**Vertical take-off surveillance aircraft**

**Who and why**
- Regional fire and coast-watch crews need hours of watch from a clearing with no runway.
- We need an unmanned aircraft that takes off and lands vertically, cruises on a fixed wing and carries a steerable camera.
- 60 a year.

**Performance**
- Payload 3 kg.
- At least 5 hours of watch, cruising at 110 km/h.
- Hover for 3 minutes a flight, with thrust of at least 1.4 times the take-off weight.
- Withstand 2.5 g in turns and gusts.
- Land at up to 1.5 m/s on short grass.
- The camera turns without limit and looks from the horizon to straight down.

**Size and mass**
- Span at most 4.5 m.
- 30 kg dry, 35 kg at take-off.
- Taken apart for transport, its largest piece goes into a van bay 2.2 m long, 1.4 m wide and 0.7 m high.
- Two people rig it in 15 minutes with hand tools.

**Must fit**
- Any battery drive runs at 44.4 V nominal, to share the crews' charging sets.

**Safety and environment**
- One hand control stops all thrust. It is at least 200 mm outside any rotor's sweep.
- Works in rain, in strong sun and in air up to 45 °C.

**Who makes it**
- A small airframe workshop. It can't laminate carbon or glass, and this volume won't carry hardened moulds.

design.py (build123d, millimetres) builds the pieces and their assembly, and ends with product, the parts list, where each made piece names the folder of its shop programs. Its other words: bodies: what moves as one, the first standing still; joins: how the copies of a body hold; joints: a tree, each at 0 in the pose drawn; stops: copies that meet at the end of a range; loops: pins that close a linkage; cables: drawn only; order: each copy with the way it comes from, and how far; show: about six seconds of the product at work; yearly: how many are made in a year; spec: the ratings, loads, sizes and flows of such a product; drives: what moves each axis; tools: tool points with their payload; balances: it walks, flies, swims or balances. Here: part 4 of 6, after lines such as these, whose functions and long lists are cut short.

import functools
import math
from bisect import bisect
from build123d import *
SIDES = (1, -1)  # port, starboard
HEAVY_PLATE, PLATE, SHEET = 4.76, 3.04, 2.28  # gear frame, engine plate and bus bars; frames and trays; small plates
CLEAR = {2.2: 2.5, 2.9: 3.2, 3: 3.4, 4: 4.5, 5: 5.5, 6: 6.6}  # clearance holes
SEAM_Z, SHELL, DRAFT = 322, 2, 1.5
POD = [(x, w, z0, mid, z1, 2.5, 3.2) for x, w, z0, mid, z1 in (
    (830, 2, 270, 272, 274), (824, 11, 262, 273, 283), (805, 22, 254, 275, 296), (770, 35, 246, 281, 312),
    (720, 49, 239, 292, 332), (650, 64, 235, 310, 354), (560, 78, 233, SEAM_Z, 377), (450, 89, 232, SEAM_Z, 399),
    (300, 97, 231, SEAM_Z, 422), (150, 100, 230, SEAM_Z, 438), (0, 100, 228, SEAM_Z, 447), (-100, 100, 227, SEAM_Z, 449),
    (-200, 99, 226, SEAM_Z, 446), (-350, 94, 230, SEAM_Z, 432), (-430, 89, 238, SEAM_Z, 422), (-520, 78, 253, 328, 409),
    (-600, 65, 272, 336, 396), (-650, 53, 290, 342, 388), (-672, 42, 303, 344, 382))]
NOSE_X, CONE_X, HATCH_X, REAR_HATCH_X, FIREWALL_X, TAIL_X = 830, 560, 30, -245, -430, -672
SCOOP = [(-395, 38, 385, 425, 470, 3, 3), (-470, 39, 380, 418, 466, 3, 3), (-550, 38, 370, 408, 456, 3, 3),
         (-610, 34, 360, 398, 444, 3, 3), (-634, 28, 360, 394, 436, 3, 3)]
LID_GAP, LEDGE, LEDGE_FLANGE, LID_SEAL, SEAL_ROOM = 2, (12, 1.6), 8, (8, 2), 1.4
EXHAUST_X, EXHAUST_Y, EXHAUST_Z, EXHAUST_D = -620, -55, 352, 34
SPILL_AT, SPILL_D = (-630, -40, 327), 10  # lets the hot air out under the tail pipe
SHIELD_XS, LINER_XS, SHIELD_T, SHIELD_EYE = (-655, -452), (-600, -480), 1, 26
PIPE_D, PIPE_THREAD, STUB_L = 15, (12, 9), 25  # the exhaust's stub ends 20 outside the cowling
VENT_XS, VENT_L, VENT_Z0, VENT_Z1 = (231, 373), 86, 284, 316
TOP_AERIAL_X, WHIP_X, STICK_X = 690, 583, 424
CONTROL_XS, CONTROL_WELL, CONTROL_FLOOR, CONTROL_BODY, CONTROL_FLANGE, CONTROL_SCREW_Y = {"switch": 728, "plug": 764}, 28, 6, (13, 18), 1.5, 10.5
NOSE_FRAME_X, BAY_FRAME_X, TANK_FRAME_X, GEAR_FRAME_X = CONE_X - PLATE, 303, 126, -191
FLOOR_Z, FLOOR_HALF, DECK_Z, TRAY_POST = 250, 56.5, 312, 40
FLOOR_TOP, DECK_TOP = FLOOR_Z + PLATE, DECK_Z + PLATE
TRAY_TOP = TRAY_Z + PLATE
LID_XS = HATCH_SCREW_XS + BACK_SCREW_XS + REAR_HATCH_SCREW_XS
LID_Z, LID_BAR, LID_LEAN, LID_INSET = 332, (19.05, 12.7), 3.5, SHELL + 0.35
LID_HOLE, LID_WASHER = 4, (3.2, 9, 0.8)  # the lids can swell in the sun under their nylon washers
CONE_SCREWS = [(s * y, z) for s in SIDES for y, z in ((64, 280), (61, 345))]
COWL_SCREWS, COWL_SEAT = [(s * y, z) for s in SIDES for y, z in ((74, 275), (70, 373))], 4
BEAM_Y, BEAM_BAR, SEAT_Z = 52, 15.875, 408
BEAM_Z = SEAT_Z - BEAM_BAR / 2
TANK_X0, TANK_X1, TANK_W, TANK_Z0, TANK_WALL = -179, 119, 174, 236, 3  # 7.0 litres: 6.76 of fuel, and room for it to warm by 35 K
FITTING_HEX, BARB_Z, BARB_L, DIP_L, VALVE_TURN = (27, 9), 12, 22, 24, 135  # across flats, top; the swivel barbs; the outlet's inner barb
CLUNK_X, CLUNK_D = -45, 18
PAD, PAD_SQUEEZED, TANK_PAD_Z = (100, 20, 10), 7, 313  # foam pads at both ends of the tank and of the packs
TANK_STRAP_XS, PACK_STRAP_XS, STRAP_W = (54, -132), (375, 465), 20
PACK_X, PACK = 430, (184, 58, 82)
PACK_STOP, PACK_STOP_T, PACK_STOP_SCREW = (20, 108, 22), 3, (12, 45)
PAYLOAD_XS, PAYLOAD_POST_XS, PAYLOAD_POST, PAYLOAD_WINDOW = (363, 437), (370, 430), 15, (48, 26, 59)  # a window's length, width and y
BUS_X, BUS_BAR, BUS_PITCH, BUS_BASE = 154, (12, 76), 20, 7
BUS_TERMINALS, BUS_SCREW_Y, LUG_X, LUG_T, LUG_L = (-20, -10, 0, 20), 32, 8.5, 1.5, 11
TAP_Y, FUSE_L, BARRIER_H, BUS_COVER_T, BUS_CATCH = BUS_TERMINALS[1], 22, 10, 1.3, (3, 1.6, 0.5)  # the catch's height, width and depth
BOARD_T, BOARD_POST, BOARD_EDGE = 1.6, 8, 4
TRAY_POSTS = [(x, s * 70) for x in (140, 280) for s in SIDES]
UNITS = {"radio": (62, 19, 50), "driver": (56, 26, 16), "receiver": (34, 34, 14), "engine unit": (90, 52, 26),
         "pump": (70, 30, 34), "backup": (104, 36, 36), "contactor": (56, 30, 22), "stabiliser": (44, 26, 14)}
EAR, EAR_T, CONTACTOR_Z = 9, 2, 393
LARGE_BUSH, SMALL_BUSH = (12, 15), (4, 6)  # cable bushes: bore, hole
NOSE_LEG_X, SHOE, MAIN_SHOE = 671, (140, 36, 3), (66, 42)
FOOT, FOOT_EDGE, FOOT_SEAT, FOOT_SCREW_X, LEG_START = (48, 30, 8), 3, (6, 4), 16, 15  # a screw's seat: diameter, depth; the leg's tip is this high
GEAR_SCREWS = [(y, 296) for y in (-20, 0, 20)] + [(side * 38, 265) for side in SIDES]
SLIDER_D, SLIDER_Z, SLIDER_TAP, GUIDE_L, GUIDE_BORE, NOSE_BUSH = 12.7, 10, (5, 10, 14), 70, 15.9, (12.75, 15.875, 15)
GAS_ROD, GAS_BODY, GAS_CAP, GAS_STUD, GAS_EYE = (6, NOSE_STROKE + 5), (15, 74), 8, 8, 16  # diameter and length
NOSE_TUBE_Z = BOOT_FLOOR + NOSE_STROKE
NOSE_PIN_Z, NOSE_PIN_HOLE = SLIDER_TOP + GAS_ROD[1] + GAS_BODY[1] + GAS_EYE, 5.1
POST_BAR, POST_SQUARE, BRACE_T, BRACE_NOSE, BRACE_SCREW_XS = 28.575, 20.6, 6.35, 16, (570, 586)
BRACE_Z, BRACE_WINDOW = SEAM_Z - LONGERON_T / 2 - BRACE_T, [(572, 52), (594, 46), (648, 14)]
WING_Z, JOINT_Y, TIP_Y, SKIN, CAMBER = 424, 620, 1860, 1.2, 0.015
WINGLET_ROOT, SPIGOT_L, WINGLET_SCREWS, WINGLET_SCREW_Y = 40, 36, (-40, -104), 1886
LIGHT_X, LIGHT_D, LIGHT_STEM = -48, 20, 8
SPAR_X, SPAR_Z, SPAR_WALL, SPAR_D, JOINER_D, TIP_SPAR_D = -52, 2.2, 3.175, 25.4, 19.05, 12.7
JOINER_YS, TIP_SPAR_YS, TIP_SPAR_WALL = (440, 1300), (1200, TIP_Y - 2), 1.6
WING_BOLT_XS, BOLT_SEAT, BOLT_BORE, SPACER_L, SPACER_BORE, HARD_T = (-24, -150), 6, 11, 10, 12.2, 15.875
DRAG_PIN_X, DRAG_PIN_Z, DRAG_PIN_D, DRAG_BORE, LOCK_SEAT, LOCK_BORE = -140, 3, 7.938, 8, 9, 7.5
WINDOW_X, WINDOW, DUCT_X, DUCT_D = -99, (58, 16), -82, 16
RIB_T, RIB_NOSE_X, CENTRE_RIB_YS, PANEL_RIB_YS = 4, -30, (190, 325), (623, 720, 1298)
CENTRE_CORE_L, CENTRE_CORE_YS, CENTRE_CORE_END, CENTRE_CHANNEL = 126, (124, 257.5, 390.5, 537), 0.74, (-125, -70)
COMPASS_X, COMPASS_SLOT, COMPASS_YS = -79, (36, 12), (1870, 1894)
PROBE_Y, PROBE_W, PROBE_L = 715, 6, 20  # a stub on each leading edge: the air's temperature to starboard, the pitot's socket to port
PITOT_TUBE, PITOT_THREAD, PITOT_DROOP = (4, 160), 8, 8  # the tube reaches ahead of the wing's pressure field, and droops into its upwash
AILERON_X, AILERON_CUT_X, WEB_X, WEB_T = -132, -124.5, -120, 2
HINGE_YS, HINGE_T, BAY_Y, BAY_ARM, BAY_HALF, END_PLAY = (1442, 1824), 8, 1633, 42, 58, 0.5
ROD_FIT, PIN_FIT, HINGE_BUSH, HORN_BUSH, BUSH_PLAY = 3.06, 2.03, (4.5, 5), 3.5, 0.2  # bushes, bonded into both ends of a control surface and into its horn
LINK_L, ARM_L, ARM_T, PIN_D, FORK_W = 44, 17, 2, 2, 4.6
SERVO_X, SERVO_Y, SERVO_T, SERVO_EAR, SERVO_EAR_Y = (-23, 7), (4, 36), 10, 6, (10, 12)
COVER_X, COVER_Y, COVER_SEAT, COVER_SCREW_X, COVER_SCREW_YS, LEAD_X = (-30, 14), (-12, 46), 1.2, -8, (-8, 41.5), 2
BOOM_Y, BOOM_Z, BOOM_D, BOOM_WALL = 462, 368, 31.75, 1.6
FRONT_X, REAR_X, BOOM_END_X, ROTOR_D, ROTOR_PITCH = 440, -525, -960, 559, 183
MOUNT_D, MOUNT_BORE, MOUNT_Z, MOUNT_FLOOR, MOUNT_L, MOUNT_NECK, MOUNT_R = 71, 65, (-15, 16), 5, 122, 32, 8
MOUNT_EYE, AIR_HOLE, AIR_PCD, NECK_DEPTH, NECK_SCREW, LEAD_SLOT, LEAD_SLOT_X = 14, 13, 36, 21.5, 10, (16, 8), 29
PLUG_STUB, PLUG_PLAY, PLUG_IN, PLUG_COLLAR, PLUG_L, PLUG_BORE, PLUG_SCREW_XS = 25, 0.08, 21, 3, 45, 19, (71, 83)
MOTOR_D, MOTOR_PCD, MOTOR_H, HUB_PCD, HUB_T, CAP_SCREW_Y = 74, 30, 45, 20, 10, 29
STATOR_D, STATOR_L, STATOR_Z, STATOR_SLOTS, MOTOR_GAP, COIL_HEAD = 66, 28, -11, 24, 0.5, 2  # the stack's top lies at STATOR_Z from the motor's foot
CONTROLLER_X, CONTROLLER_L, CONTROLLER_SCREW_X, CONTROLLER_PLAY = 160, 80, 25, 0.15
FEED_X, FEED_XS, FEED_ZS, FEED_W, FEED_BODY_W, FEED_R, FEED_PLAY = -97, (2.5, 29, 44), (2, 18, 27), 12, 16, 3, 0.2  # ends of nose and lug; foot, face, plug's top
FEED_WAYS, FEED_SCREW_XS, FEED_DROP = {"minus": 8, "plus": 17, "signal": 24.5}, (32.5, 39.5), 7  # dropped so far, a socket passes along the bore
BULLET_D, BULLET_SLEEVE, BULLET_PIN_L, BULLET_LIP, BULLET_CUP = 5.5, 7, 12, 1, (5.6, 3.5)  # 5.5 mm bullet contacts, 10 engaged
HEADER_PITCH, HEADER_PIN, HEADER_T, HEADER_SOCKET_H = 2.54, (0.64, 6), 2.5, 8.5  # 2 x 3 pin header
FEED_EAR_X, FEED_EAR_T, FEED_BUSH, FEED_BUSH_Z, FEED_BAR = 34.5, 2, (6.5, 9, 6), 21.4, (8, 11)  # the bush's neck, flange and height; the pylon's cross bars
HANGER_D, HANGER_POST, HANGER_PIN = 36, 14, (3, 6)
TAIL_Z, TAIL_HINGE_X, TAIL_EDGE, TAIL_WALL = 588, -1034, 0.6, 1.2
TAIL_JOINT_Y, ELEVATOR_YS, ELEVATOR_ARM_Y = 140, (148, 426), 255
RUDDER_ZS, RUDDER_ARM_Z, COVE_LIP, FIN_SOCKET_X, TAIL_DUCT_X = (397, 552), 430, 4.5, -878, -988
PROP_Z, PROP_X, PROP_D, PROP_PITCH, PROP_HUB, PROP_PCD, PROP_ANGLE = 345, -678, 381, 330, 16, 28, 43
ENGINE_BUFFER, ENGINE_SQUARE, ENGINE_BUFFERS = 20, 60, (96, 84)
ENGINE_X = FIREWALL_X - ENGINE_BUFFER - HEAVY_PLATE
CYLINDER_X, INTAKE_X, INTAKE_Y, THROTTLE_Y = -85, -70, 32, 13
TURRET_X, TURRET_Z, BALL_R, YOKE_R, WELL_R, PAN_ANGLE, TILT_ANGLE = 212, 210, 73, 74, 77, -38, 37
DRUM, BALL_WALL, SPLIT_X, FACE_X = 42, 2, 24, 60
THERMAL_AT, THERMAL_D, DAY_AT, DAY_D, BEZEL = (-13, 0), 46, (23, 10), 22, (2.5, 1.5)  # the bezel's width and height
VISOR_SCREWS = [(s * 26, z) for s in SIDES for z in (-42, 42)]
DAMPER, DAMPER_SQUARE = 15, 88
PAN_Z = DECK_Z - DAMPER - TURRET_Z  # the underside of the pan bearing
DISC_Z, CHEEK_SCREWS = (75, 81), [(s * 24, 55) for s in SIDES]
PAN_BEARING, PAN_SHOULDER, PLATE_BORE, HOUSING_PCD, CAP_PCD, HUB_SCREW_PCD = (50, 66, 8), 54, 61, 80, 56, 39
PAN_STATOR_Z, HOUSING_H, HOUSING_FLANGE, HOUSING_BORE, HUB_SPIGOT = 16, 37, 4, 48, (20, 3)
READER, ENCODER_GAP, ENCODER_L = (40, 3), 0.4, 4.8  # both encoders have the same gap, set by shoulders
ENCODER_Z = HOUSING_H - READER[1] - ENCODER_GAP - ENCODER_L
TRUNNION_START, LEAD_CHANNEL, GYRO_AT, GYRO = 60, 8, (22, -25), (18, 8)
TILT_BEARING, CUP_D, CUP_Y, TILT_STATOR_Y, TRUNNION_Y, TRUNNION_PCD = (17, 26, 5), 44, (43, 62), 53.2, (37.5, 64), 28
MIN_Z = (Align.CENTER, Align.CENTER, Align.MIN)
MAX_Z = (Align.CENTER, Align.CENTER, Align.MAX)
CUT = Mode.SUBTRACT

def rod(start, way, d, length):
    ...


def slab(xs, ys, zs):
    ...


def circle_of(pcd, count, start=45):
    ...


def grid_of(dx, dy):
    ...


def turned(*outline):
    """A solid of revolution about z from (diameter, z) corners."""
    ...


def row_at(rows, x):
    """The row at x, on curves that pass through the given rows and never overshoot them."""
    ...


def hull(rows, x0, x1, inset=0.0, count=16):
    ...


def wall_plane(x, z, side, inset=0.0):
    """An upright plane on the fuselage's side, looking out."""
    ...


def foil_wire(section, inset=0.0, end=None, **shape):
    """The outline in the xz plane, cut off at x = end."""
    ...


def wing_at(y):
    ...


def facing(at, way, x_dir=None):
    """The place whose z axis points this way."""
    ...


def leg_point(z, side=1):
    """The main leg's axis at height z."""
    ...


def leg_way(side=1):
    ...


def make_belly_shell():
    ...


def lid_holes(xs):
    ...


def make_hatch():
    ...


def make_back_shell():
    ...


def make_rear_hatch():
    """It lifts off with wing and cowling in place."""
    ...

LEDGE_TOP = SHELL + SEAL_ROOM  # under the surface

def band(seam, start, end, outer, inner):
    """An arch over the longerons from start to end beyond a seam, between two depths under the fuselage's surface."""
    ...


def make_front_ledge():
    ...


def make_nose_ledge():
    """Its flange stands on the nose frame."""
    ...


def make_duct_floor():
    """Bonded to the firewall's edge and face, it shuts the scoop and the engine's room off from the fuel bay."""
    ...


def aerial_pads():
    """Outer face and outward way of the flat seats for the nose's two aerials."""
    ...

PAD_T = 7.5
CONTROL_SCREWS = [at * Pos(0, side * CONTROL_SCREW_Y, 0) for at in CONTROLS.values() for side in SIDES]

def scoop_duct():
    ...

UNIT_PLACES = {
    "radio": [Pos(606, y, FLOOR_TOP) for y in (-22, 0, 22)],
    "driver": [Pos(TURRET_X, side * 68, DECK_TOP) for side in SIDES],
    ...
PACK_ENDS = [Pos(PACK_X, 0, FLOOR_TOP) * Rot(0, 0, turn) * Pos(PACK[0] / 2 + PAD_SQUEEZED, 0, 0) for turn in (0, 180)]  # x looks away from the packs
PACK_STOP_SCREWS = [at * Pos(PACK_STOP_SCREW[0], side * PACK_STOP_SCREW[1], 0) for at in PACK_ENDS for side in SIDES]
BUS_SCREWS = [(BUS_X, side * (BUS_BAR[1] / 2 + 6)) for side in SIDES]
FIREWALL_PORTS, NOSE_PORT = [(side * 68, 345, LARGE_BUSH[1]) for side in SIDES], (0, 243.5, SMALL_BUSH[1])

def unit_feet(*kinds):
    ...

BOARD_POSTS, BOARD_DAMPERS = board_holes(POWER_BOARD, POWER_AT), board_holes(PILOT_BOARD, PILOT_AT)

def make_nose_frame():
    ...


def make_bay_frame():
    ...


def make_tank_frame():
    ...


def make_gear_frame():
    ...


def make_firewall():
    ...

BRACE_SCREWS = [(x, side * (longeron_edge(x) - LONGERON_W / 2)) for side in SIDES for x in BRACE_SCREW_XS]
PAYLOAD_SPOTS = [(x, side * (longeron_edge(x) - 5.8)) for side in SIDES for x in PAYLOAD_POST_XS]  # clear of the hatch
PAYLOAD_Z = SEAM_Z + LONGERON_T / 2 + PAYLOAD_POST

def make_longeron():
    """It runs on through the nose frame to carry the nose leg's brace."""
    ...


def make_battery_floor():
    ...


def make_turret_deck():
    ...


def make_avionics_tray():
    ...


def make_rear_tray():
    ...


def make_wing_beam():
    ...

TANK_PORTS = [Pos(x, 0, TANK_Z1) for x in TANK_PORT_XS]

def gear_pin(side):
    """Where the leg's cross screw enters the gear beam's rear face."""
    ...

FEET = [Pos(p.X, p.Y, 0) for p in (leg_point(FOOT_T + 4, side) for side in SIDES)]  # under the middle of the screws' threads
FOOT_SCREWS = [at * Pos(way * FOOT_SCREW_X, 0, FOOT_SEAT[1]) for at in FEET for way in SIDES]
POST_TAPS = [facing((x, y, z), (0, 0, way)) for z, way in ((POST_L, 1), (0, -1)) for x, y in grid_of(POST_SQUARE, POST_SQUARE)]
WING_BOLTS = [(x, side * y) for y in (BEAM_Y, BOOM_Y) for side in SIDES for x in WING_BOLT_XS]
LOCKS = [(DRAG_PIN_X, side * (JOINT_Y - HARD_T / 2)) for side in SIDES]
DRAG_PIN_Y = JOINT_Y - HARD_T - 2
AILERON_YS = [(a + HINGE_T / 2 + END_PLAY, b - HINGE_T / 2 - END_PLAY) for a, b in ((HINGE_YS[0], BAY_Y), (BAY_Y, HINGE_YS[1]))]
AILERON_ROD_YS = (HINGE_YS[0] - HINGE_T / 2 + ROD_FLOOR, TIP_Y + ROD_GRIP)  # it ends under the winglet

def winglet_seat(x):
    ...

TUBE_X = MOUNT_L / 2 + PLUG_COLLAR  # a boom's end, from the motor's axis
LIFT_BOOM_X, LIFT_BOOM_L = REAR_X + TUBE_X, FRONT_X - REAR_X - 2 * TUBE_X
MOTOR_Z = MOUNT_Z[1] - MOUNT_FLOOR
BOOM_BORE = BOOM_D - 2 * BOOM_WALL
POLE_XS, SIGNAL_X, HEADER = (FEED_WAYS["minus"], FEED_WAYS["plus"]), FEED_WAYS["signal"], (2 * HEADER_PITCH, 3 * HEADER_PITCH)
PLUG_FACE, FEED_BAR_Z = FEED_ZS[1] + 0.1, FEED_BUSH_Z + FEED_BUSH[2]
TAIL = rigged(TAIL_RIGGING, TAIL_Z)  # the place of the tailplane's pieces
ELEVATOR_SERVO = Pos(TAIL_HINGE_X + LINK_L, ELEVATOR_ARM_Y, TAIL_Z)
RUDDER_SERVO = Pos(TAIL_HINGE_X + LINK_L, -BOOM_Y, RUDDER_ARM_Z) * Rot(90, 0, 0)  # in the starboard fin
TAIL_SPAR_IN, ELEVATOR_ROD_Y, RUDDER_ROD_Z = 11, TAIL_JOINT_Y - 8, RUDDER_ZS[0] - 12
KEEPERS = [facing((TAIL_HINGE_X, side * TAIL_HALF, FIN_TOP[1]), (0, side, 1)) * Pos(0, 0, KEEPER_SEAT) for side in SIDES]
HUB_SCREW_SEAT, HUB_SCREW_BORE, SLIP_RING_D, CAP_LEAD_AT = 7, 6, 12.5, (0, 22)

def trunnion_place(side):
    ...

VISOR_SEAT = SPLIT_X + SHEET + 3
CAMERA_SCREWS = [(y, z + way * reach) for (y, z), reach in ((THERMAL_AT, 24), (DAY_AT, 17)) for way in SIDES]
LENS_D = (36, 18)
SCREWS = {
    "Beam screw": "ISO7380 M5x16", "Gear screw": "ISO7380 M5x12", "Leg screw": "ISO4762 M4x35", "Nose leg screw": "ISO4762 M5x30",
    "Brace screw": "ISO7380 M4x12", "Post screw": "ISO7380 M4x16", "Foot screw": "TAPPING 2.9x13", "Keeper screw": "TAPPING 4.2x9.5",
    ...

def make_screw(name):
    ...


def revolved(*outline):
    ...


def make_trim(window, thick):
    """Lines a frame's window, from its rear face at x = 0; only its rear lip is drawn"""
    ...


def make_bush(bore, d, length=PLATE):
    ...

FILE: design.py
def make_gas_spring():
    """The cylinder and its eye, about the face that the rod leaves."""
    d, long = GAS_BODY
    with BuildPart() as part:
        add(turned((GAS_ROD[0] + 0.1, 0), (d - 1, 0), (d, 0.5), (d, long - 1), (d - 2, long), (0, long), (0, long - 4), (d - 2, long - 4), (d - 2, GAS_CAP), (GAS_ROD[0] + 0.1, GAS_CAP)))
        with BuildSketch(Plane.XZ):
            SlotCenterPoint((0, long + GAS_EYE / 2 + 1), (0, long + GAS_EYE), 11)
            with Locations((0, long + GAS_EYE)):
                Circle(NOSE_PIN_HOLE / 2, mode=CUT)
        extrude(amount=3, both=True)
    return part.part


def make_gas_spring_rod():
    """Stud down from z = 0; the piston lies against the cylinder's cap."""
    (d, free), piston, stud = GAS_ROD, GAS_BODY[0] - 2.1, SLIDER_TAP[0]
    return revolved((0, -GAS_STUD), (stud, -GAS_STUD), (stud, 0), (d, 0), (d, free + GAS_CAP), (piston, free + GAS_CAP), (piston, free + GAS_CAP + 4), (0, free + GAS_CAP + 4))


def make_lid_seal(seam):
    """Drawn as thick as it is before the hatch squeezes it."""
    start = LID_GAP + 1
    return band(seam, start, start + LID_SEAL[0], LEDGE_TOP - LID_SEAL[1], LEDGE_TOP)


def make_clunk():
    """Its barb points along z."""
    return revolved((0, -10), (CLUNK_D - 4, -10), (CLUNK_D, -8), (CLUNK_D, 8), (CLUNK_D - 4, 10), (5, 10), (5, 17), (3.5, 17), (3.5, 0), (0, 0))


def make_aerial(base, base_l, d, length, neck=None):
    rise = [(neck, base_l), (neck, 1.8 * base_l), (d, 2.4 * base_l)] if neck else [(d, base_l)]
    return revolved((0, -12), (6, -12), (6, 0), (base, 0), (base, 0.7 * base_l), *rise, (d, length - 2), (0.6 * d, length), (0, length))


def make_compass():
    with BuildPart() as part:
        with BuildSketch(Plane.XZ):
            SlotOverall(COMPASS_SLOT[0] - 0.3, COMPASS_SLOT[1] - 0.3)
        extrude(amount=(COMPASS_YS[1] - COMPASS_YS[0]) / 2, both=True)
    return part.part


def make_altimeter():
    with BuildPart() as part:
        with BuildSketch():
            RectangleRounded(46, 20, 5)
        extrude(amount=-3)
    return part.part


PITOT_MOUTH = Rot(0, 90 + PITOT_DROOP, 0) * Pos(0, 0, PROBE_L)


def probe_case():
    """It lies in the leading edge, and its shield closes the skins' notch."""
    return slab((-16, -0.5), (-PROBE_W / 2, PROBE_W / 2), (-2.5, 2.5)) + slab((-2, 1), (-PROBE_W / 2, PROBE_W / 2), (-4.5, 4.5))


def make_air_probe():
    with BuildPart() as part:
        add([probe_case(), rod((0, 0, 0), (1, 0, 0), PROBE_W - 1, PROBE_L)])
        add(rod((PROBE_L, 0, 0), (-1, 0, 0), 2, 12), mode=CUT)
    return part.part


def make_pitot():
    """The airspeed sensor, and the socket for its tube."""
    with BuildPart() as part:
        add(probe_case())
        with Locations(PITOT_MOUTH):
            Cylinder(PROBE_W / 2 - 0.1, PROBE_L, align=MAX_Z)
            Hole(PITOT_TUBE[0] / 2, PITOT_THREAD + 1)
    return part.part


def make_pitot_tube():
    """Its static holes lie six diameters behind its mouth."""
    d, long = PITOT_TUBE
    with BuildPart() as part:
        add(turned((1.5, -PITOT_THREAD), (d, -PITOT_THREAD), (d, long - d), (d / 2, long), (1.5, long)))
        with Locations((0, 0, long - 6 * d)):
            Cylinder(0.4, d, rotation=(90, 0, 0), mode=CUT)
    return part.part


def make_light():
    return revolved((0, -5), (LIGHT_STEM, -5), (LIGHT_STEM, 0), (LIGHT_D, 0), (LIGHT_D, 2.5), (17, 5), (10, 7), (0, 7.6))


def make_servo_case():
    with BuildPart() as part:
        add(slab(SERVO_X, SERVO_Y, (-SERVO_T / 2, SERVO_T / 2)))
        add(slab((SERVO_X[0] - SERVO_EAR, SERVO_X[1] + SERVO_EAR), SERVO_EAR_Y, (-SERVO_T / 2, SERVO_T / 2)))
        add(rod((0, SERVO_Y[0], 0), (0, 1, 0), 5.1, 6), mode=CUT)
    return part.part


def make_servo_arm():
    with BuildPart() as part:
        with BuildSketch(Plane.XZ):
            Circle(4)
            Polygon((3.5, 0), (-3.5, 0), (-2.5, -ARM_L), (2.5, -ARM_L), align=None)
            with Locations((0, -ARM_L)):
                Circle(3)
                Circle(PIN_FIT / 2, mode=CUT)
        extrude(amount=ARM_T / 2, both=True)
        add(rod((0, 0, 0), (0, 1, 0), 5, SERVO_Y[0] + 5.9))
    return part.part


def make_pushrod():
    """From the arm's pin, at the origin, back to the horn's."""
    with BuildPart() as part:
        add(rod((-11, 0, 0), (-1, 0, 0), 3, LINK_L - 22))
        with BuildSketch(Plane.XZ):
            with Locations((-5, 0), (5 - LINK_L, 0)):
                SlotCenterToCenter(10, 4.6)
            with Locations((0, 0), (-LINK_L, 0)):
                Circle(PIN_D / 2 - 0.01, mode=CUT)
        extrude(amount=FORK_W / 2, both=True)
        with Locations((0, 0, 0), (-LINK_L, 0, 0)):
            Box(16, ARM_T + 0.3, 6, mode=CUT)
    return part.part


def make_dowel(d, length):
    with BuildPart() as part:
        Cylinder(d / 2, length, align=MIN_Z)
        chamfer(part.edges().filter_by(GeomType.CIRCLE), 0.1 * d)
    return part.part


def make_plug(d, z0, z1):
    return revolved((0, z0), (d - 2, z0), (d, z0 + 1), (d, z1), (0, z1))


def make_bullet_socket():
    """About the boom's axis, with its solder cup below."""
    (cup, deep), foot, top = BULLET_CUP, FEED_ZS[0], FEED_ZS[1] - BULLET_LIP
    return revolved((0, foot + deep), (cup, foot + deep), (cup, foot), (BULLET_SLEEVE, foot), (BULLET_SLEEVE, top), (BULLET_D, top), (BULLET_D, foot + deep + 1), (0, foot + deep + 1))


def make_bullet_pin():
    (cup, deep), shoulder, top = BULLET_CUP, PLUG_FACE + BULLET_LIP, FEED_ZS[2]
    tip = shoulder - BULLET_PIN_L
    return revolved((0, tip), (BULLET_D - 2.5, tip), (BULLET_D, tip + 1.5), (BULLET_D, shoulder), (BULLET_SLEEVE, shoulder), (BULLET_SLEEVE, top), (cup, top), (cup, top - deep), (0, top - deep))


def make_header_socket():
    """It hangs from its mating face."""
    with BuildPart() as part:
        Box(*HEADER, HEADER_SOCKET_H, align=MAX_Z)
        with GridLocations(HEADER_PITCH, HEADER_PITCH, 2, 3):
            Box(HEADER_PIN[0] + 0.1, HEADER_PIN[0] + 0.1, HEADER_PIN[1] + 0.5, align=MAX_Z, mode=CUT)
    return part.part


def make_header():
    with BuildPart() as part:
        Box(*HEADER, HEADER_T, align=MIN_Z)
        with GridLocations(HEADER_PITCH, HEADER_PITCH, 2, 3):
            Box(HEADER_PIN[0], HEADER_PIN[0], HEADER_PIN[1], align=MAX_Z)
    return part.part


def make_feed_bush():
    """Its eyelet takes the screw's squeeze."""
    neck, flange, high = FEED_BUSH
    low, top = (high - FEED_EAR_T) / 2, (high + FEED_EAR_T) / 2
    return revolved((3, 0), (flange, 0), (flange, low), (neck + 0.2, low), (neck + 0.2, top), (flange, top), (flange, high), (3, high))


CONTROLLER_TAPS = [(way * CONTROLLER_SCREW_X, 0, CONTROLLER_PLAY - BOOM_BORE / 2) for way in SIDES]


def make_controller():
    """A half-round case that two screws draw against the boom's wall, which cools it."""
    with BuildPart() as part:
        with BuildSketch(Plane.YZ):
            Circle(BOOM_BORE / 2 - CONTROLLER_PLAY)
            with Locations((0, -1)):
                Rectangle(BOOM_D, BOOM_D, align=(Align.CENTER, Align.MIN), mode=CUT)
        extrude(amount=CONTROLLER_L / 2, both=True)
        add([rod(at, (0, 0, 1), 3, 6) for at in CONTROLLER_TAPS], mode=CUT)
    return part.part


def make_lift_stator():
    """It hangs from z = 0, and is recessed for the bell's hub."""
    end = STATOR_Z - STATOR_L
    with BuildPart() as part:
        add(turned((10.1, 0), (40, 0), (40, -8), (24, -8), (24, STATOR_Z), (STATOR_D, STATOR_Z), (STATOR_D, end), (32, end), (32, -32), (10.1, -32)))
        add([rod((x, y, 0), (0, 0, -1), 4, 7) for x, y in circle_of(MOTOR_PCD, 4)], mode=CUT)
        add([rod((x, y, 0), (0, 0, -1), AIR_HOLE, 8) for x, y in circle_of(AIR_PCD, 4, 0)], mode=CUT)  # air ways between the foot's four arms
        with Locations((0, 0, end)):
            with PolarLocations(STATOR_D / 2 - 5.5, STATOR_SLOTS):
                Box(12, 1.5, STATOR_L, align=MIN_Z, mode=CUT)
    return part.part


def make_lift_bell():
    bore, rim, floor = STATOR_D + 2 * MOTOR_GAP, STATOR_Z + 0.5, STATOR_Z - STATOR_L - COIL_HEAD
    with BuildPart() as part:
        add(turned((0, 1.5), (13, 1.5), (13, 0.2), (10, 0.2), (10, -33), (30, -33), (30, floor), (bore, floor), (bore, rim), (MOTOR_D, rim),
                   (MOTOR_D, floor - 1), (MOTOR_D - 4, floor - 3), (30, floor - 3),
                   (30, -MOTOR_H), (10, -MOTOR_H), (10, -MOTOR_H - HUB_T - 2), (0, -MOTOR_H - HUB_T - 2)))
        add([rod((x, y, -MOTOR_H), (0, 0, 1), 3, 10) for x, y in circle_of(HUB_PCD, 4)], mode=CUT)
        add([rod((x, y, floor), (0, 0, -1), 12, 4) for x, y in circle_of(52, 8, 0)], mode=CUT)
    return part.part


def propeller(d, pitch, hand, hub_d, hub_t, pcd, screw):
    """Two blades along x, which push toward +z; hand 1 turns counterclockwise about z. The hub hangs from z = 0."""
    blade = []
    for share, chord, thick in ((0.045, 0.036, 0.012), (0.15, 0.058, 0.011), (0.3, 0.09, 0.01), (0.5, 0.084, 0.0075), (0.72, 0.062, 0.005), (0.9, 0.039, 0.0032), (1, 0.014, 0.002)):
        r = share * d / 2
        twist = min(math.degrees(math.atan(pitch / (2 * math.pi * r))), 8 + 55 * share * pitch / ROTOR_PITCH)
        section = foil_wire((0.4 * chord * d, chord * d, thick * d), camber=0.03, edge=0.3)
        blade.append(Pos(r, 0, -hub_t / 2) * Rot(hand * twist, 0, 0) * Rot(0, 0, hand * 90) * section)
    with BuildPart() as part:
        Cylinder(hub_d / 2, hub_t, align=MAX_Z)
        with PolarLocations(0, 2):
            add(Solid.make_loft(blade))
        add([rod((x, y, 2), (0, 0, -1), size, 30) for x, y, size in [(0, 0, 10.1), *((*at, CLEAR[screw]) for at in circle_of(pcd, 4))]], mode=CUT)
    return part.part


def make_rotor(hand):
    return propeller(ROTOR_D, ROTOR_PITCH, hand, 34, HUB_T, HUB_PCD, 3)


def make_propeller():
    return propeller(PROP_D, PROP_PITCH, 1, 42, PROP_HUB, PROP_PCD, 4)


CRANK_END = PROP_X - ENGINE_X
SILENCER_Z, THROTTLE_SCREW_X = -54, 18
TAIL_PIPE = [Vector(-90, 0, SILENCER_Z), Vector(-125, -16, -42), Vector(EXHAUST_X - ENGINE_X, -26, EXHAUST_Z - PROP_Z - 6), Vector(EXHAUST_X - ENGINE_X, EXHAUST_Y, EXHAUST_Z - PROP_Z)]
PIPE_WAY = (TAIL_PIPE[-1] - TAIL_PIPE[-2]).normalized()


def make_engine():
    """About the middle of its mounting face; the crank points to -x."""
    header = [Vector(CYLINDER_X, -20, 36), Vector(CYLINDER_X, -46, 26), Vector(CYLINDER_X, -46, -26), Vector(CYLINDER_X + 8, -12, SILENCER_Z)]
    with BuildPart() as part:
        with BuildSketch(Plane.YZ):
            RectangleRounded(ENGINE_SQUARE + 12, ENGINE_SQUARE + 12, 6)
        extrude(amount=-14)
        add(facing((0, 0, 0), (-1, 0, 0)) * turned((0, 10), (66, 10), (66, 45), (52, 45), (52, 54), (60, 54), (60, 118), (38, 130),
                                                   (30, -CRANK_END - 14), (0, -CRANK_END - 14)))  # generator, crankcase
        add(rod((CYLINDER_X, 0, 0), (0, 0, 1), 40, 86))
        for z in range(40, 88, 5):  # cooling fins
            with BuildSketch(Plane((CYLINDER_X, 0, z))):
                RectangleRounded(58, 56, 10)
            extrude(amount=1.6)
        add(rod((CYLINDER_X, 0, 80), (0, 0, 1), 14, 18))  # spark plug
        add(slab((INTAKE_X - 24, INTAKE_X + 24), (0, INTAKE_Y), (-14, 14)))
        add(rod((-12, 0, SILENCER_Z), (-1, 0, 0), 46, 83))
        for pipe in (header, TAIL_PIPE):
            add([rod(a, b - a, PIPE_D, (b - a).length) for a, b in zip(pipe, pipe[1:])] + [Pos(p) * Solid.make_sphere(8.2) for p in pipe[1:3]])
        add(rod(TAIL_PIPE[-1], -PIPE_WAY, PIPE_THREAD[0], 12), mode=CUT)
        add(facing((0, 0, 0), (-1, 0, 0)) * turned((0, 16), (12.1, 16), (12.1, 70), (44.4, 70), (44.4, 100), (12.1, 100), (12.1, 300), (0, 300)), mode=CUT)
        add([rod((0, y, z), (-1, 0, 0), 5, 13) for y, z in grid_of(ENGINE_SQUARE, ENGINE_SQUARE)], mode=CUT)
        add([rod((INTAKE_X + way * THROTTLE_SCREW_X, INTAKE_Y, 0), (0, -1, 0), d, deep) for way, d, deep in ((1, 4, 9), (-1, 4, 9), (0, 16, 14))], mode=CUT)
    return part.part


def make_exhaust_stub():
    """Screws into the tail pipe through the cowling's hole."""
    thread, long = PIPE_THREAD
    with BuildPart() as part:
        add(turned((10, -long), (thread, -long), (thread, 0), (PIPE_D, 0), (PIPE_D, STUB_L), (PIPE_D - 2, STUB_L), (10, 0)))
        with Locations(*[(way * (PIPE_D / 2 + 1.5), 0, 9) for way in SIDES]):  # flats for a spanner
            Box(4, PIPE_D, 6, mode=CUT)
    return part.part


def make_heat_shield():
    """Lines the cowling all round the silencer and its pipes; notched where the cowling's screws pass."""
    x0, x1 = SHIELD_XS
    with BuildPart() as part:
        add(hull(POD, x0, x1, SHELL + 0.1, 10))
        add(hull(POD, x0 - 1, x1 + 1, SHELL + 0.1 + SHIELD_T, 10), mode=CUT)
        add(scoop_duct(), mode=CUT)
        add([slab((x0 - 1, x1 + 1), (0.9 * y, 1.4 * y), (z - 6, z + 6)) for y, z in COWL_SCREWS], mode=CUT)
        add([rod((EXHAUST_X, -40, EXHAUST_Z), (0, -1, 0), SHIELD_EYE, 40), rod(SPILL_AT, (0, -1, 0), SPILL_D, 40)], mode=CUT)
    return part.part


def make_scoop_liner():
    """Lines the scoop round the cylinder."""
    x0, x1 = LINER_XS
    with BuildPart() as part:
        add(hull(SCOOP, x0, x1, SHELL + 0.1, 6))
        add(hull(SCOOP, x0 - 1, x1 + 1, SHELL + 0.1 + SHIELD_T, 6), mode=CUT)
        add(hull(POD, x0 - 5, x1 + 5, -1, 6), mode=CUT)
    return part.part


def make_crank():
    """Along z from the engine's mounting face to the propeller's flange."""
    end = -CRANK_END
    with BuildPart() as part:
        add(turned((0, 17), (12, 17), (12, 70.2), (44, 70.2), (44, 99.8), (12, 99.8), (12, end - 12), (40, end - 9), (40, end), (10, end), (10, end + PROP_HUB + 2), (0, end + PROP_HUB + 2)))
        add([rod((x, y, end), (0, 0, -1), 4, 8) for x, y in circle_of(PROP_PCD, 4)], mode=CUT)
    return part.part


def make_throttle_body():
    """Flange, barrel, air filter and servo, about the middle of the flange's face."""
    with BuildPart() as part:
        with BuildSketch(Plane.XZ):
            SlotCenterToCenter(2 * THROTTLE_SCREW_X, 12)
            with GridLocations(2 * THROTTLE_SCREW_X, 0, 2, 1):
                Circle(CLEAR[4] / 2, mode=CUT)
        extrude(amount=-4)
        add([rod((0, 0, 0), (0, 1, 0), 23, 24), rod((0, 23, 0), (0, 1, 0), 27, 12), slab((-11, 11), (5, 22), (-34, -8))])
        add([rod((0, 0, 0), (0, 1, 0), 16, 35), rod((0, THROTTLE_Y, -24), (0, 0, 1), 3.1, 34)], mode=CUT)
    return part.part


def make_throttle_valve():
    with BuildPart() as part:
        add([rod((0, -0.5, 0), (0, 1, 0), 15.7, 1), rod((0, 0, -23.8), (0, 0, 1), 3, 33.6)])
    return part.part


def make_stator(d, gap, length, rim):
    """A stack 8 long on z = 0, with eighteen coils."""
    with BuildPart() as part:
        add(turned((gap + 2.6, 4 - length / 2), (d - 2 * rim, 4 - length / 2), (d - 2 * rim, 4 + length / 2), (gap + 2.6, 4 + length / 2)))
        with PolarLocations(d / 2, 18):
            Box(d - gap, 0.8, 2 * length, mode=CUT)
        add(turned((gap, 0), (d, 0), (d, 8), (gap, 8)))
    return part.part


def make_magnet_rotor(bore, d):
    with BuildPart() as part:
        add(turned((bore, -2), (d, -2), (d, 10), (bore, 10)))
        with PolarLocations(d / 2, 20):
            Box((d - bore) / 2, 0.5, 20, mode=CUT)
    return part.part


def make_encoder_ring():
    """Its collar stands on a shoulder."""
    return revolved((17, 0), (19.5, 0), (19.5, ENCODER_L - 3), (30, ENCODER_L - 3), (30, ENCODER_L), (17, ENCODER_L))


def make_slip_ring():
    return revolved((5.1, -18), (SLIP_RING_D, -18), (SLIP_RING_D, SHEET), (24, SHEET), (24, SHEET + 6), (0, SHEET + 6), (0, -8), (5.1, -8))


def make_slip_rotor():
    return revolved((0, -8.2), (5, -8.2), (5, -19), (12.9, -19), (12.9, -25), (0, -25))


CAMERA_LS, SOCKET_H = (58, 72), 3


def camera(at, size, length, lens, holes):
    with BuildPart() as part:
        with BuildSketch(Plane.YZ.offset(SPLIT_X)):
            with Locations(at):
                RectangleRounded(*size, 3)
        extrude(amount=-length)
        add(rod((SPLIT_X, *at), (1, 0, 0), lens, FACE_X - SPLIT_X - 6))
        add([rod((SPLIT_X, y, z), (-1, 0, 0), 3, 6) for y, z in holes], mode=CUT)
        with Locations((SPLIT_X - length, at[0], 0)):  # its socket
            Box(2 * SOCKET_H, 8, 5)
    return part.part


def make_thermal_camera():
    return camera(THERMAL_AT, (38, 56), CAMERA_LS[0], LENS_D[0], CAMERA_SCREWS[:2])


def make_day_camera():
    return camera(DAY_AT, (19, 42), CAMERA_LS[1], LENS_D[1], CAMERA_SCREWS[2:])


def make_camera_gyro():
    with BuildPart() as part:
        with BuildSketch(Plane.YZ.offset(SPLIT_X)):
            with Locations(GYRO_AT):
                RectangleRounded(GYRO[0], GYRO[0], 2)
        extrude(amount=-GYRO[1])
    return part.part


def make_window(d):
    with BuildPart() as part:
        Cylinder(d / 2, 2, align=MAX_Z)
    return part.part


# ---------------------------------------------------------------- where the copies stand

UP, DOWN, FORE, AFT, PORT, STARBOARD = (0, 0, 1), (0, 0, -1), (1, 0, 0), (-1, 0, 0), (0, 1, 0), (0, -1, 0)
FLIP = Rot(180, 0, 0)
WING = Pos(0, 0, WING_Z)
BOARD_Z, BUS_Z = TRAY_TOP + BOARD_POST, TRAY_TOP + BUS_BASE
BUS_TOP = BUS_Z + HEAVY_PLATE
# Aerials: base diameter and length, rod diameter, length, neck; then place and the thickness that the nut clamps
AERIALS = {"Top aerial": ((10, 18, 5, 84), facing(*aerial_pads()[0]), PAD_T), "Whip aerial": ((13, 30, 2.5, 162), facing(*aerial_pads()[1]), PAD_T),
           "Stick aerial": ((14, 20, 12, 150, 7), facing((STICK_X, 0, row_at(POD, STICK_X)[1] - 0.1), DOWN), SHELL + 0.3)}
MOTORS = [Pos(x, side * BOOM_Y, BOOM_Z) for side in SIDES for x in (FRONT_X, REAR_X)]  # port front, port rear, starboard front, starboard rear
STATORS = [at * Pos(0, 0, MOTOR_Z) for at in MOTORS]
ROTORS = [at * Pos(0, 0, -MOTOR_H) for at in STATORS]
PLUGS = [(MOTORS[k], way) for k, way in ((0, -1), (1, 1), (1, -1), (2, -1), (3, 1), (3, -1))]
CONTROLLERS = [at * Pos(way * CONTROLLER_X, 0, 0) for at, way in zip(MOTORS, (-1, 1, -1, 1))]
TAIL_SOCKET_X = REAR_X - TUBE_X - PLUG_L
# The eight servos: name, the link's place, and the way along its y in which the case lies
LINKS = [*((f"{side_name} {half} aileron", Pos(AILERON_X + LINK_L, side * (BAY_Y - way * BAY_ARM), WING_Z + SPAR_Z), side * way)
           for side, side_name in zip(SIDES, ("left", "right")) for way, half in zip(SIDES, ("inner", "outer"))),
         ("left elevator", TAIL * ELEVATOR_SERVO, 1), ("right elevator", TAIL * Pos(0, -2 * ELEVATOR_ARM_Y, 0) * ELEVATOR_SERVO, -1),
         ("left rudder", Pos(0, 2 * BOOM_Y, 0) * RUDDER_SERVO * FLIP, -1), ("right rudder", RUDDER_SERVO, 1)]
HINGE_ENDS = [*([Vector(AILERON_X, side * y, WING_Z + SPAR_Z) for y in ys] for side in SIDES for ys in AILERON_YS),
              *([(TAIL * Pos(TAIL_HINGE_X, side * y, TAIL_Z)).position for y in ELEVATOR_YS] for side in SIDES),
              *([Vector(TAIL_HINGE_X, side * BOOM_Y, z) for z in RUDDER_ZS] for side in SIDES)]
ENGINE = Pos(ENGINE_X, 0, PROP_Z)
THROTTLE = ENGINE * Pos(INTAKE_X, INTAKE_Y, 0)
BLADE_WAY = (0, -math.cos(math.radians(PROP_ANGLE)), -math.sin(math.radians(PROP_ANGLE)))
PUSHER = facing((PROP_X, 0, PROP_Z), FORE, BLADE_WAY)
BALL = Pos(TURRET_X, 0, TURRET_Z)
BEARING = BALL * Pos(0, 0, PAN_Z)
PAN = BALL * Rot(0, 0, PAN_ANGLE)
HUB = PAN * Pos(0, 0, PAN_Z)
TILT = PAN * Rot(0, TILT_ANGLE, 0)
CUPS = [PAN * trunnion_place(side) for side in SIDES]  # the motor's side, the encoder's side
TRUNNIONS = [TILT * trunnion_place(side) for side in SIDES]
DAMPERS = [Pos(TURRET_X + x, y, DECK_Z) for x, y in grid_of(DAMPER_SQUARE, DAMPER_SQUARE)]
BUFFERS = [facing((FIREWALL_X, y, PROP_Z + z), AFT) for y, z in grid_of(*ENGINE_BUFFERS)]
TERMINALS = [Pos(BUS_X + pole * BUS_PITCH / 2, y, BUS_TOP) * Rot(0, 0, 90 - 90 * pole) for pole in SIDES for y in BUS_TERMINALS]
TAP = TERMINALS[BUS_TERMINALS.index(TAP_Y)]  # on the plus bar
NOSE_POST = Pos(NOSE_LEG_X, 0, FLOOR_TOP)
PITOT, AIR_PROBE = (Pos(wing_at(PROBE_Y)[0], side * PROBE_Y, WING_Z) for side in SIDES)
FEEDS = [Pos(FEED_X, side * BOOM_Y, BOOM_Z) for side in SIDES]
SOCKETS = [at * Rot(0, 0, turn) for at in FEEDS for turn in (0, 180)]  # in the motors' order
VALVE, OUTLET = TANK_PORTS[1] * Rot(0, 0, VALVE_TURN), TANK_PORTS[2] * Rot(0, 0, 180)
CLUNK_AT = Vector(CLUNK_X, 0, TANK_Z0 + TANK_WALL + CLUNK_D / 2)


def on_circle(at, pcd, count=4, start=45):
    return [at * Pos(x, y, 0) for x, y in circle_of(pcd, count, start)]


def both_wings(*ys):
    return [Pos(0, side * y, WING_Z) for side in SIDES for y in ys]


def spanwise(x, y, z):
    """Along the span, from y outward on each side."""
    return [facing((x, side * y, z), (0, side, 0), UP) for side in SIDES]


PLACES = {
    "Vent": [wall_plane(x, VENT_Z1, side).location for side in SIDES for x in VENT_XS],
    "Longeron": [Pos(0, 0, SEAM_Z), Pos(0, 0, SEAM_Z) * FLIP],
    "Wing beam": [Pos(0, side * BEAM_Y, BEAM_Z) for side in SIDES],
    "Beam screw": [facing((x, side * BEAM_Y, BEAM_Z), way) for x, way in ((TANK_FRAME_X + PLATE, FORE), (GEAR_FRAME_X, AFT)) for side in SIDES],
    "Gear screw": [facing((GEAR_FRAME_X + HEAVY_PLATE, y, z), FORE) for y, z in GEAR_SCREWS],
    "Lid block": [wall_plane(x, LID_Z, side, LID_INSET).location for x in LID_XS for side in SIDES],
    "Lid washer": [at * Pos(0, 0, 0.04) for at in lid_holes(LID_XS)],
    "Lid screw": [at * Pos(0, 0, 0.04 + LID_WASHER[2]) for at in lid_holes(LID_XS)],
    "Switch screw": [at * Pos(0, 0, CONTROL_FLANGE) for at in CONTROL_SCREWS],
    "Cone screw": [facing((NOSE_FRAME_X, y, z), AFT) for y, z in CONE_SCREWS],
    "Cowling screw": [facing((FIREWALL_X - COWL_SEAT, y, z), AFT) for y, z in COWL_SCREWS],
    "Main leg": [facing(leg_point(LEG_START, side), leg_way(side), FORE) for side in SIDES],
    "Leg screw": [facing(gear_pin(side), AFT) for side in SIDES],
    "Foot": FEET,
    "Foot screw": [at * FLIP for at in FOOT_SCREWS],

    "Brace screw": [Pos(x, y, BRACE_Z) * FLIP for x, y in BRACE_SCREWS],
    "Post screw": [NOSE_POST * at * Pos(0, 0, BRACE_T if k < 4 else PLATE) for k, at in enumerate(POST_TAPS)],
    "Nose bush": [Pos(NOSE_LEG_X, 0, NOSE_TUBE_Z + z) for z in (GUIDE_L - NOSE_BUSH[2], 0)],
    "Tank insert": TANK_PORTS,
    "Tank seal": TANK_PORTS,
    "Aerial nut": [at * Pos(0, 0, -grip) * FLIP for _, at, grip in AERIALS.values()],
    "Tank strap": [Pos(x, 0, 0) for x in TANK_STRAP_XS],
    "Battery strap": [Pos(x, 0, 0) for x in PACK_STRAP_XS],
    "Lift battery": [Pos(PACK_X, side * (PACK[1] / 2 + 0.1), FLOOR_TOP) for side in SIDES],
    "Battery stop": PACK_ENDS,
    "Stop screw": [at * Pos(0, 0, PACK_STOP_T) for at in PACK_STOP_SCREWS],
    "Payload post": [Pos(x, y, PAYLOAD_Z - PAYLOAD_POST) for x, y in PAYLOAD_SPOTS],
    "Payload screw": [Pos(x, y, PAYLOAD_Z + SHEET) for x, y in PAYLOAD_SPOTS],
    "Foam pad": [facing((TANK_FRAME_X, 0, TANK_PAD_Z), AFT, PORT), facing((GEAR_FRAME_X + HEAVY_PLATE, 0, TANK_PAD_Z), FORE, PORT),
                 *(at * facing((0, 0, PACK_STOP[2] - PAD[1] / 2), AFT, PORT) for at in PACK_ENDS)],
    "Radio": UNIT_PLACES["radio"],
    "Turret driver": UNIT_PLACES["driver"],
    "Unit screw": [foot * Pos(0, 0, EAR_T) for foot in unit_feet(*UNITS)] + [Pos(x, y, TRAY_TOP + EAR_T) for x, y in BUS_SCREWS],
    "Tray post": [Pos(x, y, DECK_TOP) for x, y in TRAY_POSTS],
    "Tray screw": [Pos(x, y, TRAY_TOP) for x, y in TRAY_POSTS],
    "Board post": [Pos(x, y, TRAY_TOP) for x, y in BOARD_POSTS],
    "Board screw": [Pos(x, y, BOARD_Z + BOARD_T) for x, y in BOARD_POSTS],
    "Board damper": [Pos(x, y, TRAY_TOP) for x, y in BOARD_DAMPERS],
    "Autopilot screw": [Pos(x, y, BOARD_Z + BOARD_T) for x, y in BOARD_DAMPERS],
    "Bus bar": [Pos(BUS_X + pole * BUS_PITCH / 2, 0, BUS_Z) for pole in SIDES],
    "Bus screw": [Pos(BUS_X + pole * BUS_PITCH / 2, way * BUS_SCREW_Y, BUS_TOP) for pole in SIDES for way in SIDES],
    "Cable lug": [at for at in TERMINALS if at is not TAP],
    "Terminal screw": [at * Pos(0, 0, LUG_T) for at in TERMINALS],
    "Hardpoint rib": both_wings(BEAM_Y, BOOM_Y),
    "Centre rib": both_wings(*CENTRE_RIB_YS),
    "Centre core": both_wings(*CENTRE_CORE_YS),
    "Joint rib": both_wings(JOINT_Y - HARD_T / 2),
    "Wing spacer": [Pos(x, y, SEAT_Z) for x, y in WING_BOLTS],
    "Wing bolt": [Pos(x, y, WING_Z + BOLT_SEAT) for x, y in WING_BOLTS],
    "Lock screw": [Pos(x, y, WING_Z + LOCK_SEAT) for x, y in LOCKS],
    "Wing socket": spanwise(DUCT_X, JOINT_Y, WING_Z + DRAG_PIN_Z),
    **{f"Wing rib {letter}": both_wings(y) for letter, y in zip("ABC", PANEL_RIB_YS)},
    "Wing joiner": spanwise(SPAR_X, JOINER_YS[0], WING_Z + SPAR_Z),
    "Tip spar": spanwise(SPAR_X, TIP_SPAR_YS[0], WING_Z + SPAR_Z),
    "Drag pin": spanwise(DRAG_PIN_X, DRAG_PIN_Y, WING_Z + DRAG_PIN_Z),
    "Hinge rib outer": both_wings(HINGE_YS[1]),
    "Servo bay": both_wings(BAY_Y),
    "Aileron web": [Pos(WEB_X - WEB_T / 2, side * BAY_Y, WING_Z) * Rot(0, 0, 90 - 90 * side) for side in SIDES],
    "Aileron rod": spanwise(AILERON_X, AILERON_ROD_YS[0], WING_Z + SPAR_Z),
    "Compass": [Pos(COMPASS_X, side * sum(COMPASS_YS) / 2, WING_Z + SPAR_Z) for side in SIDES],
    "Winglet screw": [Pos(x, side * WINGLET_SCREW_Y, WING_Z + winglet_seat(x)) * FLIP for side in SIDES for x in WINGLET_SCREWS],
    "Servo case": [at * Rot(90 - 90 * hand, 0, 0) for _, at, hand in LINKS],
    "Servo arm": [at * Rot(0, 0, 90 - 90 * hand) for _, at, hand in LINKS],
    "Pushrod": [at * Pos(0, 0, -ARM_L) for _, at, _ in LINKS],
    "Hinge bush": [facing(a, b - a) for ends in HINGE_ENDS for a, b in (ends, ends[::-1])],
    "Horn bush": [at * facing((-LINK_L, -ARM_T / 2, -ARM_L), PORT) for _, at, _ in LINKS],
    "Clevis pin": [at * facing((x, -2.5, -ARM_L), PORT) for _, at, _ in LINKS for x in (0, -LINK_L)],
    "Cover screw": [at * Pos(COVER_SCREW_X, hand * y, -SERVO_T / 2 - COVER_SEAT) * FLIP
                    for name, at, hand in LINKS for y in COVER_SCREW_YS[:1 if "aileron" in name else 2]],
    "Lift boom": [facing((LIFT_BOOM_X, side * BOOM_Y, BOOM_Z), FORE, UP) for side in SIDES],
    "Tail boom": [facing((BOOM_END_X, side * BOOM_Y, BOOM_Z), FORE, UP) for side in SIDES],
    "Boom plug": [at * facing((way * MOUNT_L / 2, 0, 0), (way, 0, 0), UP) for at, way in PLUGS],
    "Boom screw": [at * Pos(way * x, 0, BOOM_D / 2) for at, way in PLUGS for x in PLUG_SCREW_XS],
    "Neck screw": [at * Pos(way * (MOUNT_L / 2 - NECK_SCREW), 0, MOUNT_Z[1]) for at, way in PLUGS],
    "Hanger pin": [Pos(x, side * BOOM_Y, BOOM_Z - HANGER_D / 2) for side in SIDES for x in WING_BOLT_XS],
    "Boom hanger": [Pos(x, side * BOOM_Y, BOOM_Z) for side in SIDES for x in WING_BOLT_XS],
    "Pylon": [Pos(0, side * BOOM_Y, BOOM_Z) for side in SIDES],
    "Lift controller": [at * Pos(0, 0, -CONTROLLER_PLAY) for at in CONTROLLERS],
    "Controller screw": [at * Pos(way * CONTROLLER_SCREW_X, 0, -BOOM_D / 2) * FLIP for at in CONTROLLERS for way in SIDES],
    "Feed socket": SOCKETS,
    "Socket screw": [at * Pos(x, 0, BOOM_D / 2) for at in SOCKETS for x in FEED_SCREW_XS],
    "Bullet socket": [at * Pos(x, 0, 0) for at in SOCKETS for x in POLE_XS],
    "Header socket": [at * Pos(SIGNAL_X, 0, FEED_ZS[1]) for at in SOCKETS],
    "Header": [at * Pos(SIGNAL_X, 0, PLUG_FACE) for at in SOCKETS],
    "Feed bush": [at * Pos(FEED_EAR_X, 0, FEED_BUSH_Z) for at in SOCKETS],
    "Plug screw": [at * Pos(FEED_EAR_X, 0, FEED_BUSH_Z) * FLIP for at in SOCKETS],
    "Tail socket": [facing((TAIL_SOCKET_X, side * BOOM_Y, BOOM_Z), AFT) for side in SIDES],
    "Motor screw": [spot for at in MOTORS for spot in on_circle(at * Pos(0, 0, MOUNT_Z[1]), MOTOR_PCD)],
    "Pod screw": [at * Pos(0, way * CAP_SCREW_Y, MOUNT_Z[1] + 2) for at in MOTORS for way in SIDES],
    "Rotor plate": [at * Pos(0, 0, -HUB_T - SHEET) for at in ROTORS],
    "Rotor screw": [spot for at in ROTORS for spot in on_circle(at * Pos(0, 0, -HUB_T - SHEET) * FLIP, HUB_PCD)],
    "Elevator rod": spanwise(TAIL_HINGE_X, ELEVATOR_ROD_Y, TAIL_Z),
    "Rudder rod": [Pos(TAIL_HINGE_X, side * BOOM_Y, RUDDER_ROD_Z) for side in SIDES],
    "Keeper screw": KEEPERS,
    "Engine mount": BUFFERS,
    "Large bush": [facing((FIREWALL_X + PLATE, y, z), FORE) for y, z, _ in FIREWALL_PORTS] + [facing((BAY_FRAME_X, 0, CONTACTOR_Z), AFT)],
    "Mount nut": [at * Pos(0, 0, -PLATE) * FLIP for at in BUFFERS],
    "Mount screw": [at * Pos(0, 0, ENGINE_BUFFER + HEAVY_PLATE) for at in BUFFERS],
    "Engine screw": [ENGINE * facing((HEAVY_PLATE, y, z), FORE) for y, z in grid_of(ENGINE_SQUARE, ENGINE_SQUARE)],
    "Throttle screw": [THROTTLE * facing((way * THROTTLE_SCREW_X, 4, 0), PORT) for way in SIDES],
    "Propeller screw": on_circle(PUSHER * Pos(0, 0, -PROP_HUB - PLATE) * FLIP, PROP_PCD),
    "Turret damper": [at * FLIP for at in DAMPERS],
    "Damper nut": [at * Pos(0, 0, PLATE) for at in DAMPERS],
    "Damper screw": [at * Pos(0, 0, -DAMPER - PLATE) * FLIP for at in DAMPERS],
    "Housing screw": on_circle(BEARING * Pos(0, 0, HOUSING_FLANGE), HOUSING_PCD, 4, 0),
    "Pan cap screw": on_circle(BEARING * Pos(0, 0, HOUSING_H + SHEET), CAP_PCD, 3, 30),
    "Hub screw": on_circle(HUB * Pos(0, 0, HUB_SCREW_SEAT), HUB_SCREW_PCD, 3, 0),
    "Yoke cheek": [PAN, PAN * Rot(0, 0, 180)],
    "Cheek screw": [PAN * Pos(x, side * y, DISC_Z[1] - 3) for side in SIDES for x, y in CHEEK_SCREWS],
    "Tilt bearing": [at * Pos(0, 0, CUP_Y[0]) for at in CUPS],
    "Encoder ring": [HUB * Pos(0, 0, ENCODER_Z), TRUNNIONS[1] * Pos(0, 0, TILT_STATOR_Y - ENCODER_GAP - ENCODER_L)],
    "Encoder reader": [BEARING * Pos(0, 0, HOUSING_H - READER[1]), CUPS[1] * Pos(0, 0, TILT_STATOR_Y)],
    "Trunnion screw": [spot for at in TRUNNIONS for spot in on_circle(at * Pos(0, 0, TRUNNION_Y[0] + 2), TRUNNION_PCD, 3, TRUNNION_START)],
    "Visor screw": [TILT * facing((VISOR_SEAT, y, z), FORE) for y, z in VISOR_SCREWS],
    "Camera screw": [TILT * facing((SPLIT_X + SHEET, y, z), FORE) for y, z in CAMERA_SCREWS],
    "Nose leg screw": [facing((NOSE_LEG_X, POST_BAR / 2, NOSE_PIN_Z), PORT)]}


def copies(piece, places):
    return [at * piece for at in (PLACES[places] if isinstance(places, str) else places)]


def screws(name):
    return copies(make_screw(SCREWS[name]), name)


if __name__ == "__main__":
    assembly = Compound(children=[
        Pos() * make_tank_frame(),  # Tank frame-1
        Pos() * make_nose_frame(),  # Nose frame-1
        Pos() * make_bay_frame(),  # Bay frame-1
        Pos() * make_gear_frame(),  # Gear frame-1
        Pos() * make_firewall(),  # Firewall-1
        *copies(make_bush(*LARGE_BUSH), "Large bush"),  # Large bush
        facing((NOSE_FRAME_X, *NOSE_PORT[:2]), AFT) * make_bush(*SMALL_BUSH),  # Small bush-1
        BEARING * Pos(*CAP_LEAD_AT, HOUSING_H + SHEET) * make_bush(*SMALL_BUSH, SHEET),  # Short bush-1
        Pos(NOSE_FRAME_X, 0, 0) * make_trim("nose", PLATE),  # Nose trim-1
        Pos(BAY_FRAME_X, 0, 0) * make_trim("bay", PLATE),  # Bay trim-1
        Pos(TANK_FRAME_X, 0, 0) * make_trim("tank", PLATE),  # Tank trim-1
        Pos(GEAR_FRAME_X, 0, 0) * make_trim("gear", HEAVY_PLATE),  # Gear trim-1
        *copies(make_longeron(), "Longeron"),  # Longeron
        Pos() * make_battery_floor(),  # Battery floor-1
        Pos() * make_turret_deck(),  # Turret deck-1
        Pos() * make_avionics_tray(),  # Avionics tray-1
        Pos() * make_rear_tray(),  # Rear tray-1
        *copies(make_wing_beam(), "Wing beam"),  # Wing beam
        *screws("Beam screw"),  # Beam screw
        Pos() * make_belly_shell(),  # Belly shell-1
        Pos() * make_hatch(),  # Hatch-1
        Pos() * make_back_shell(),  # Back shell-1
        Pos() * make_rear_hatch(),  # Rear hatch-1
        Pos() * make_duct_floor(),  # Duct floor-1
        Pos() * make_nose_ledge(),  # Nose ledge-1
        Pos() * make_front_ledge(),  # Front ledge-1
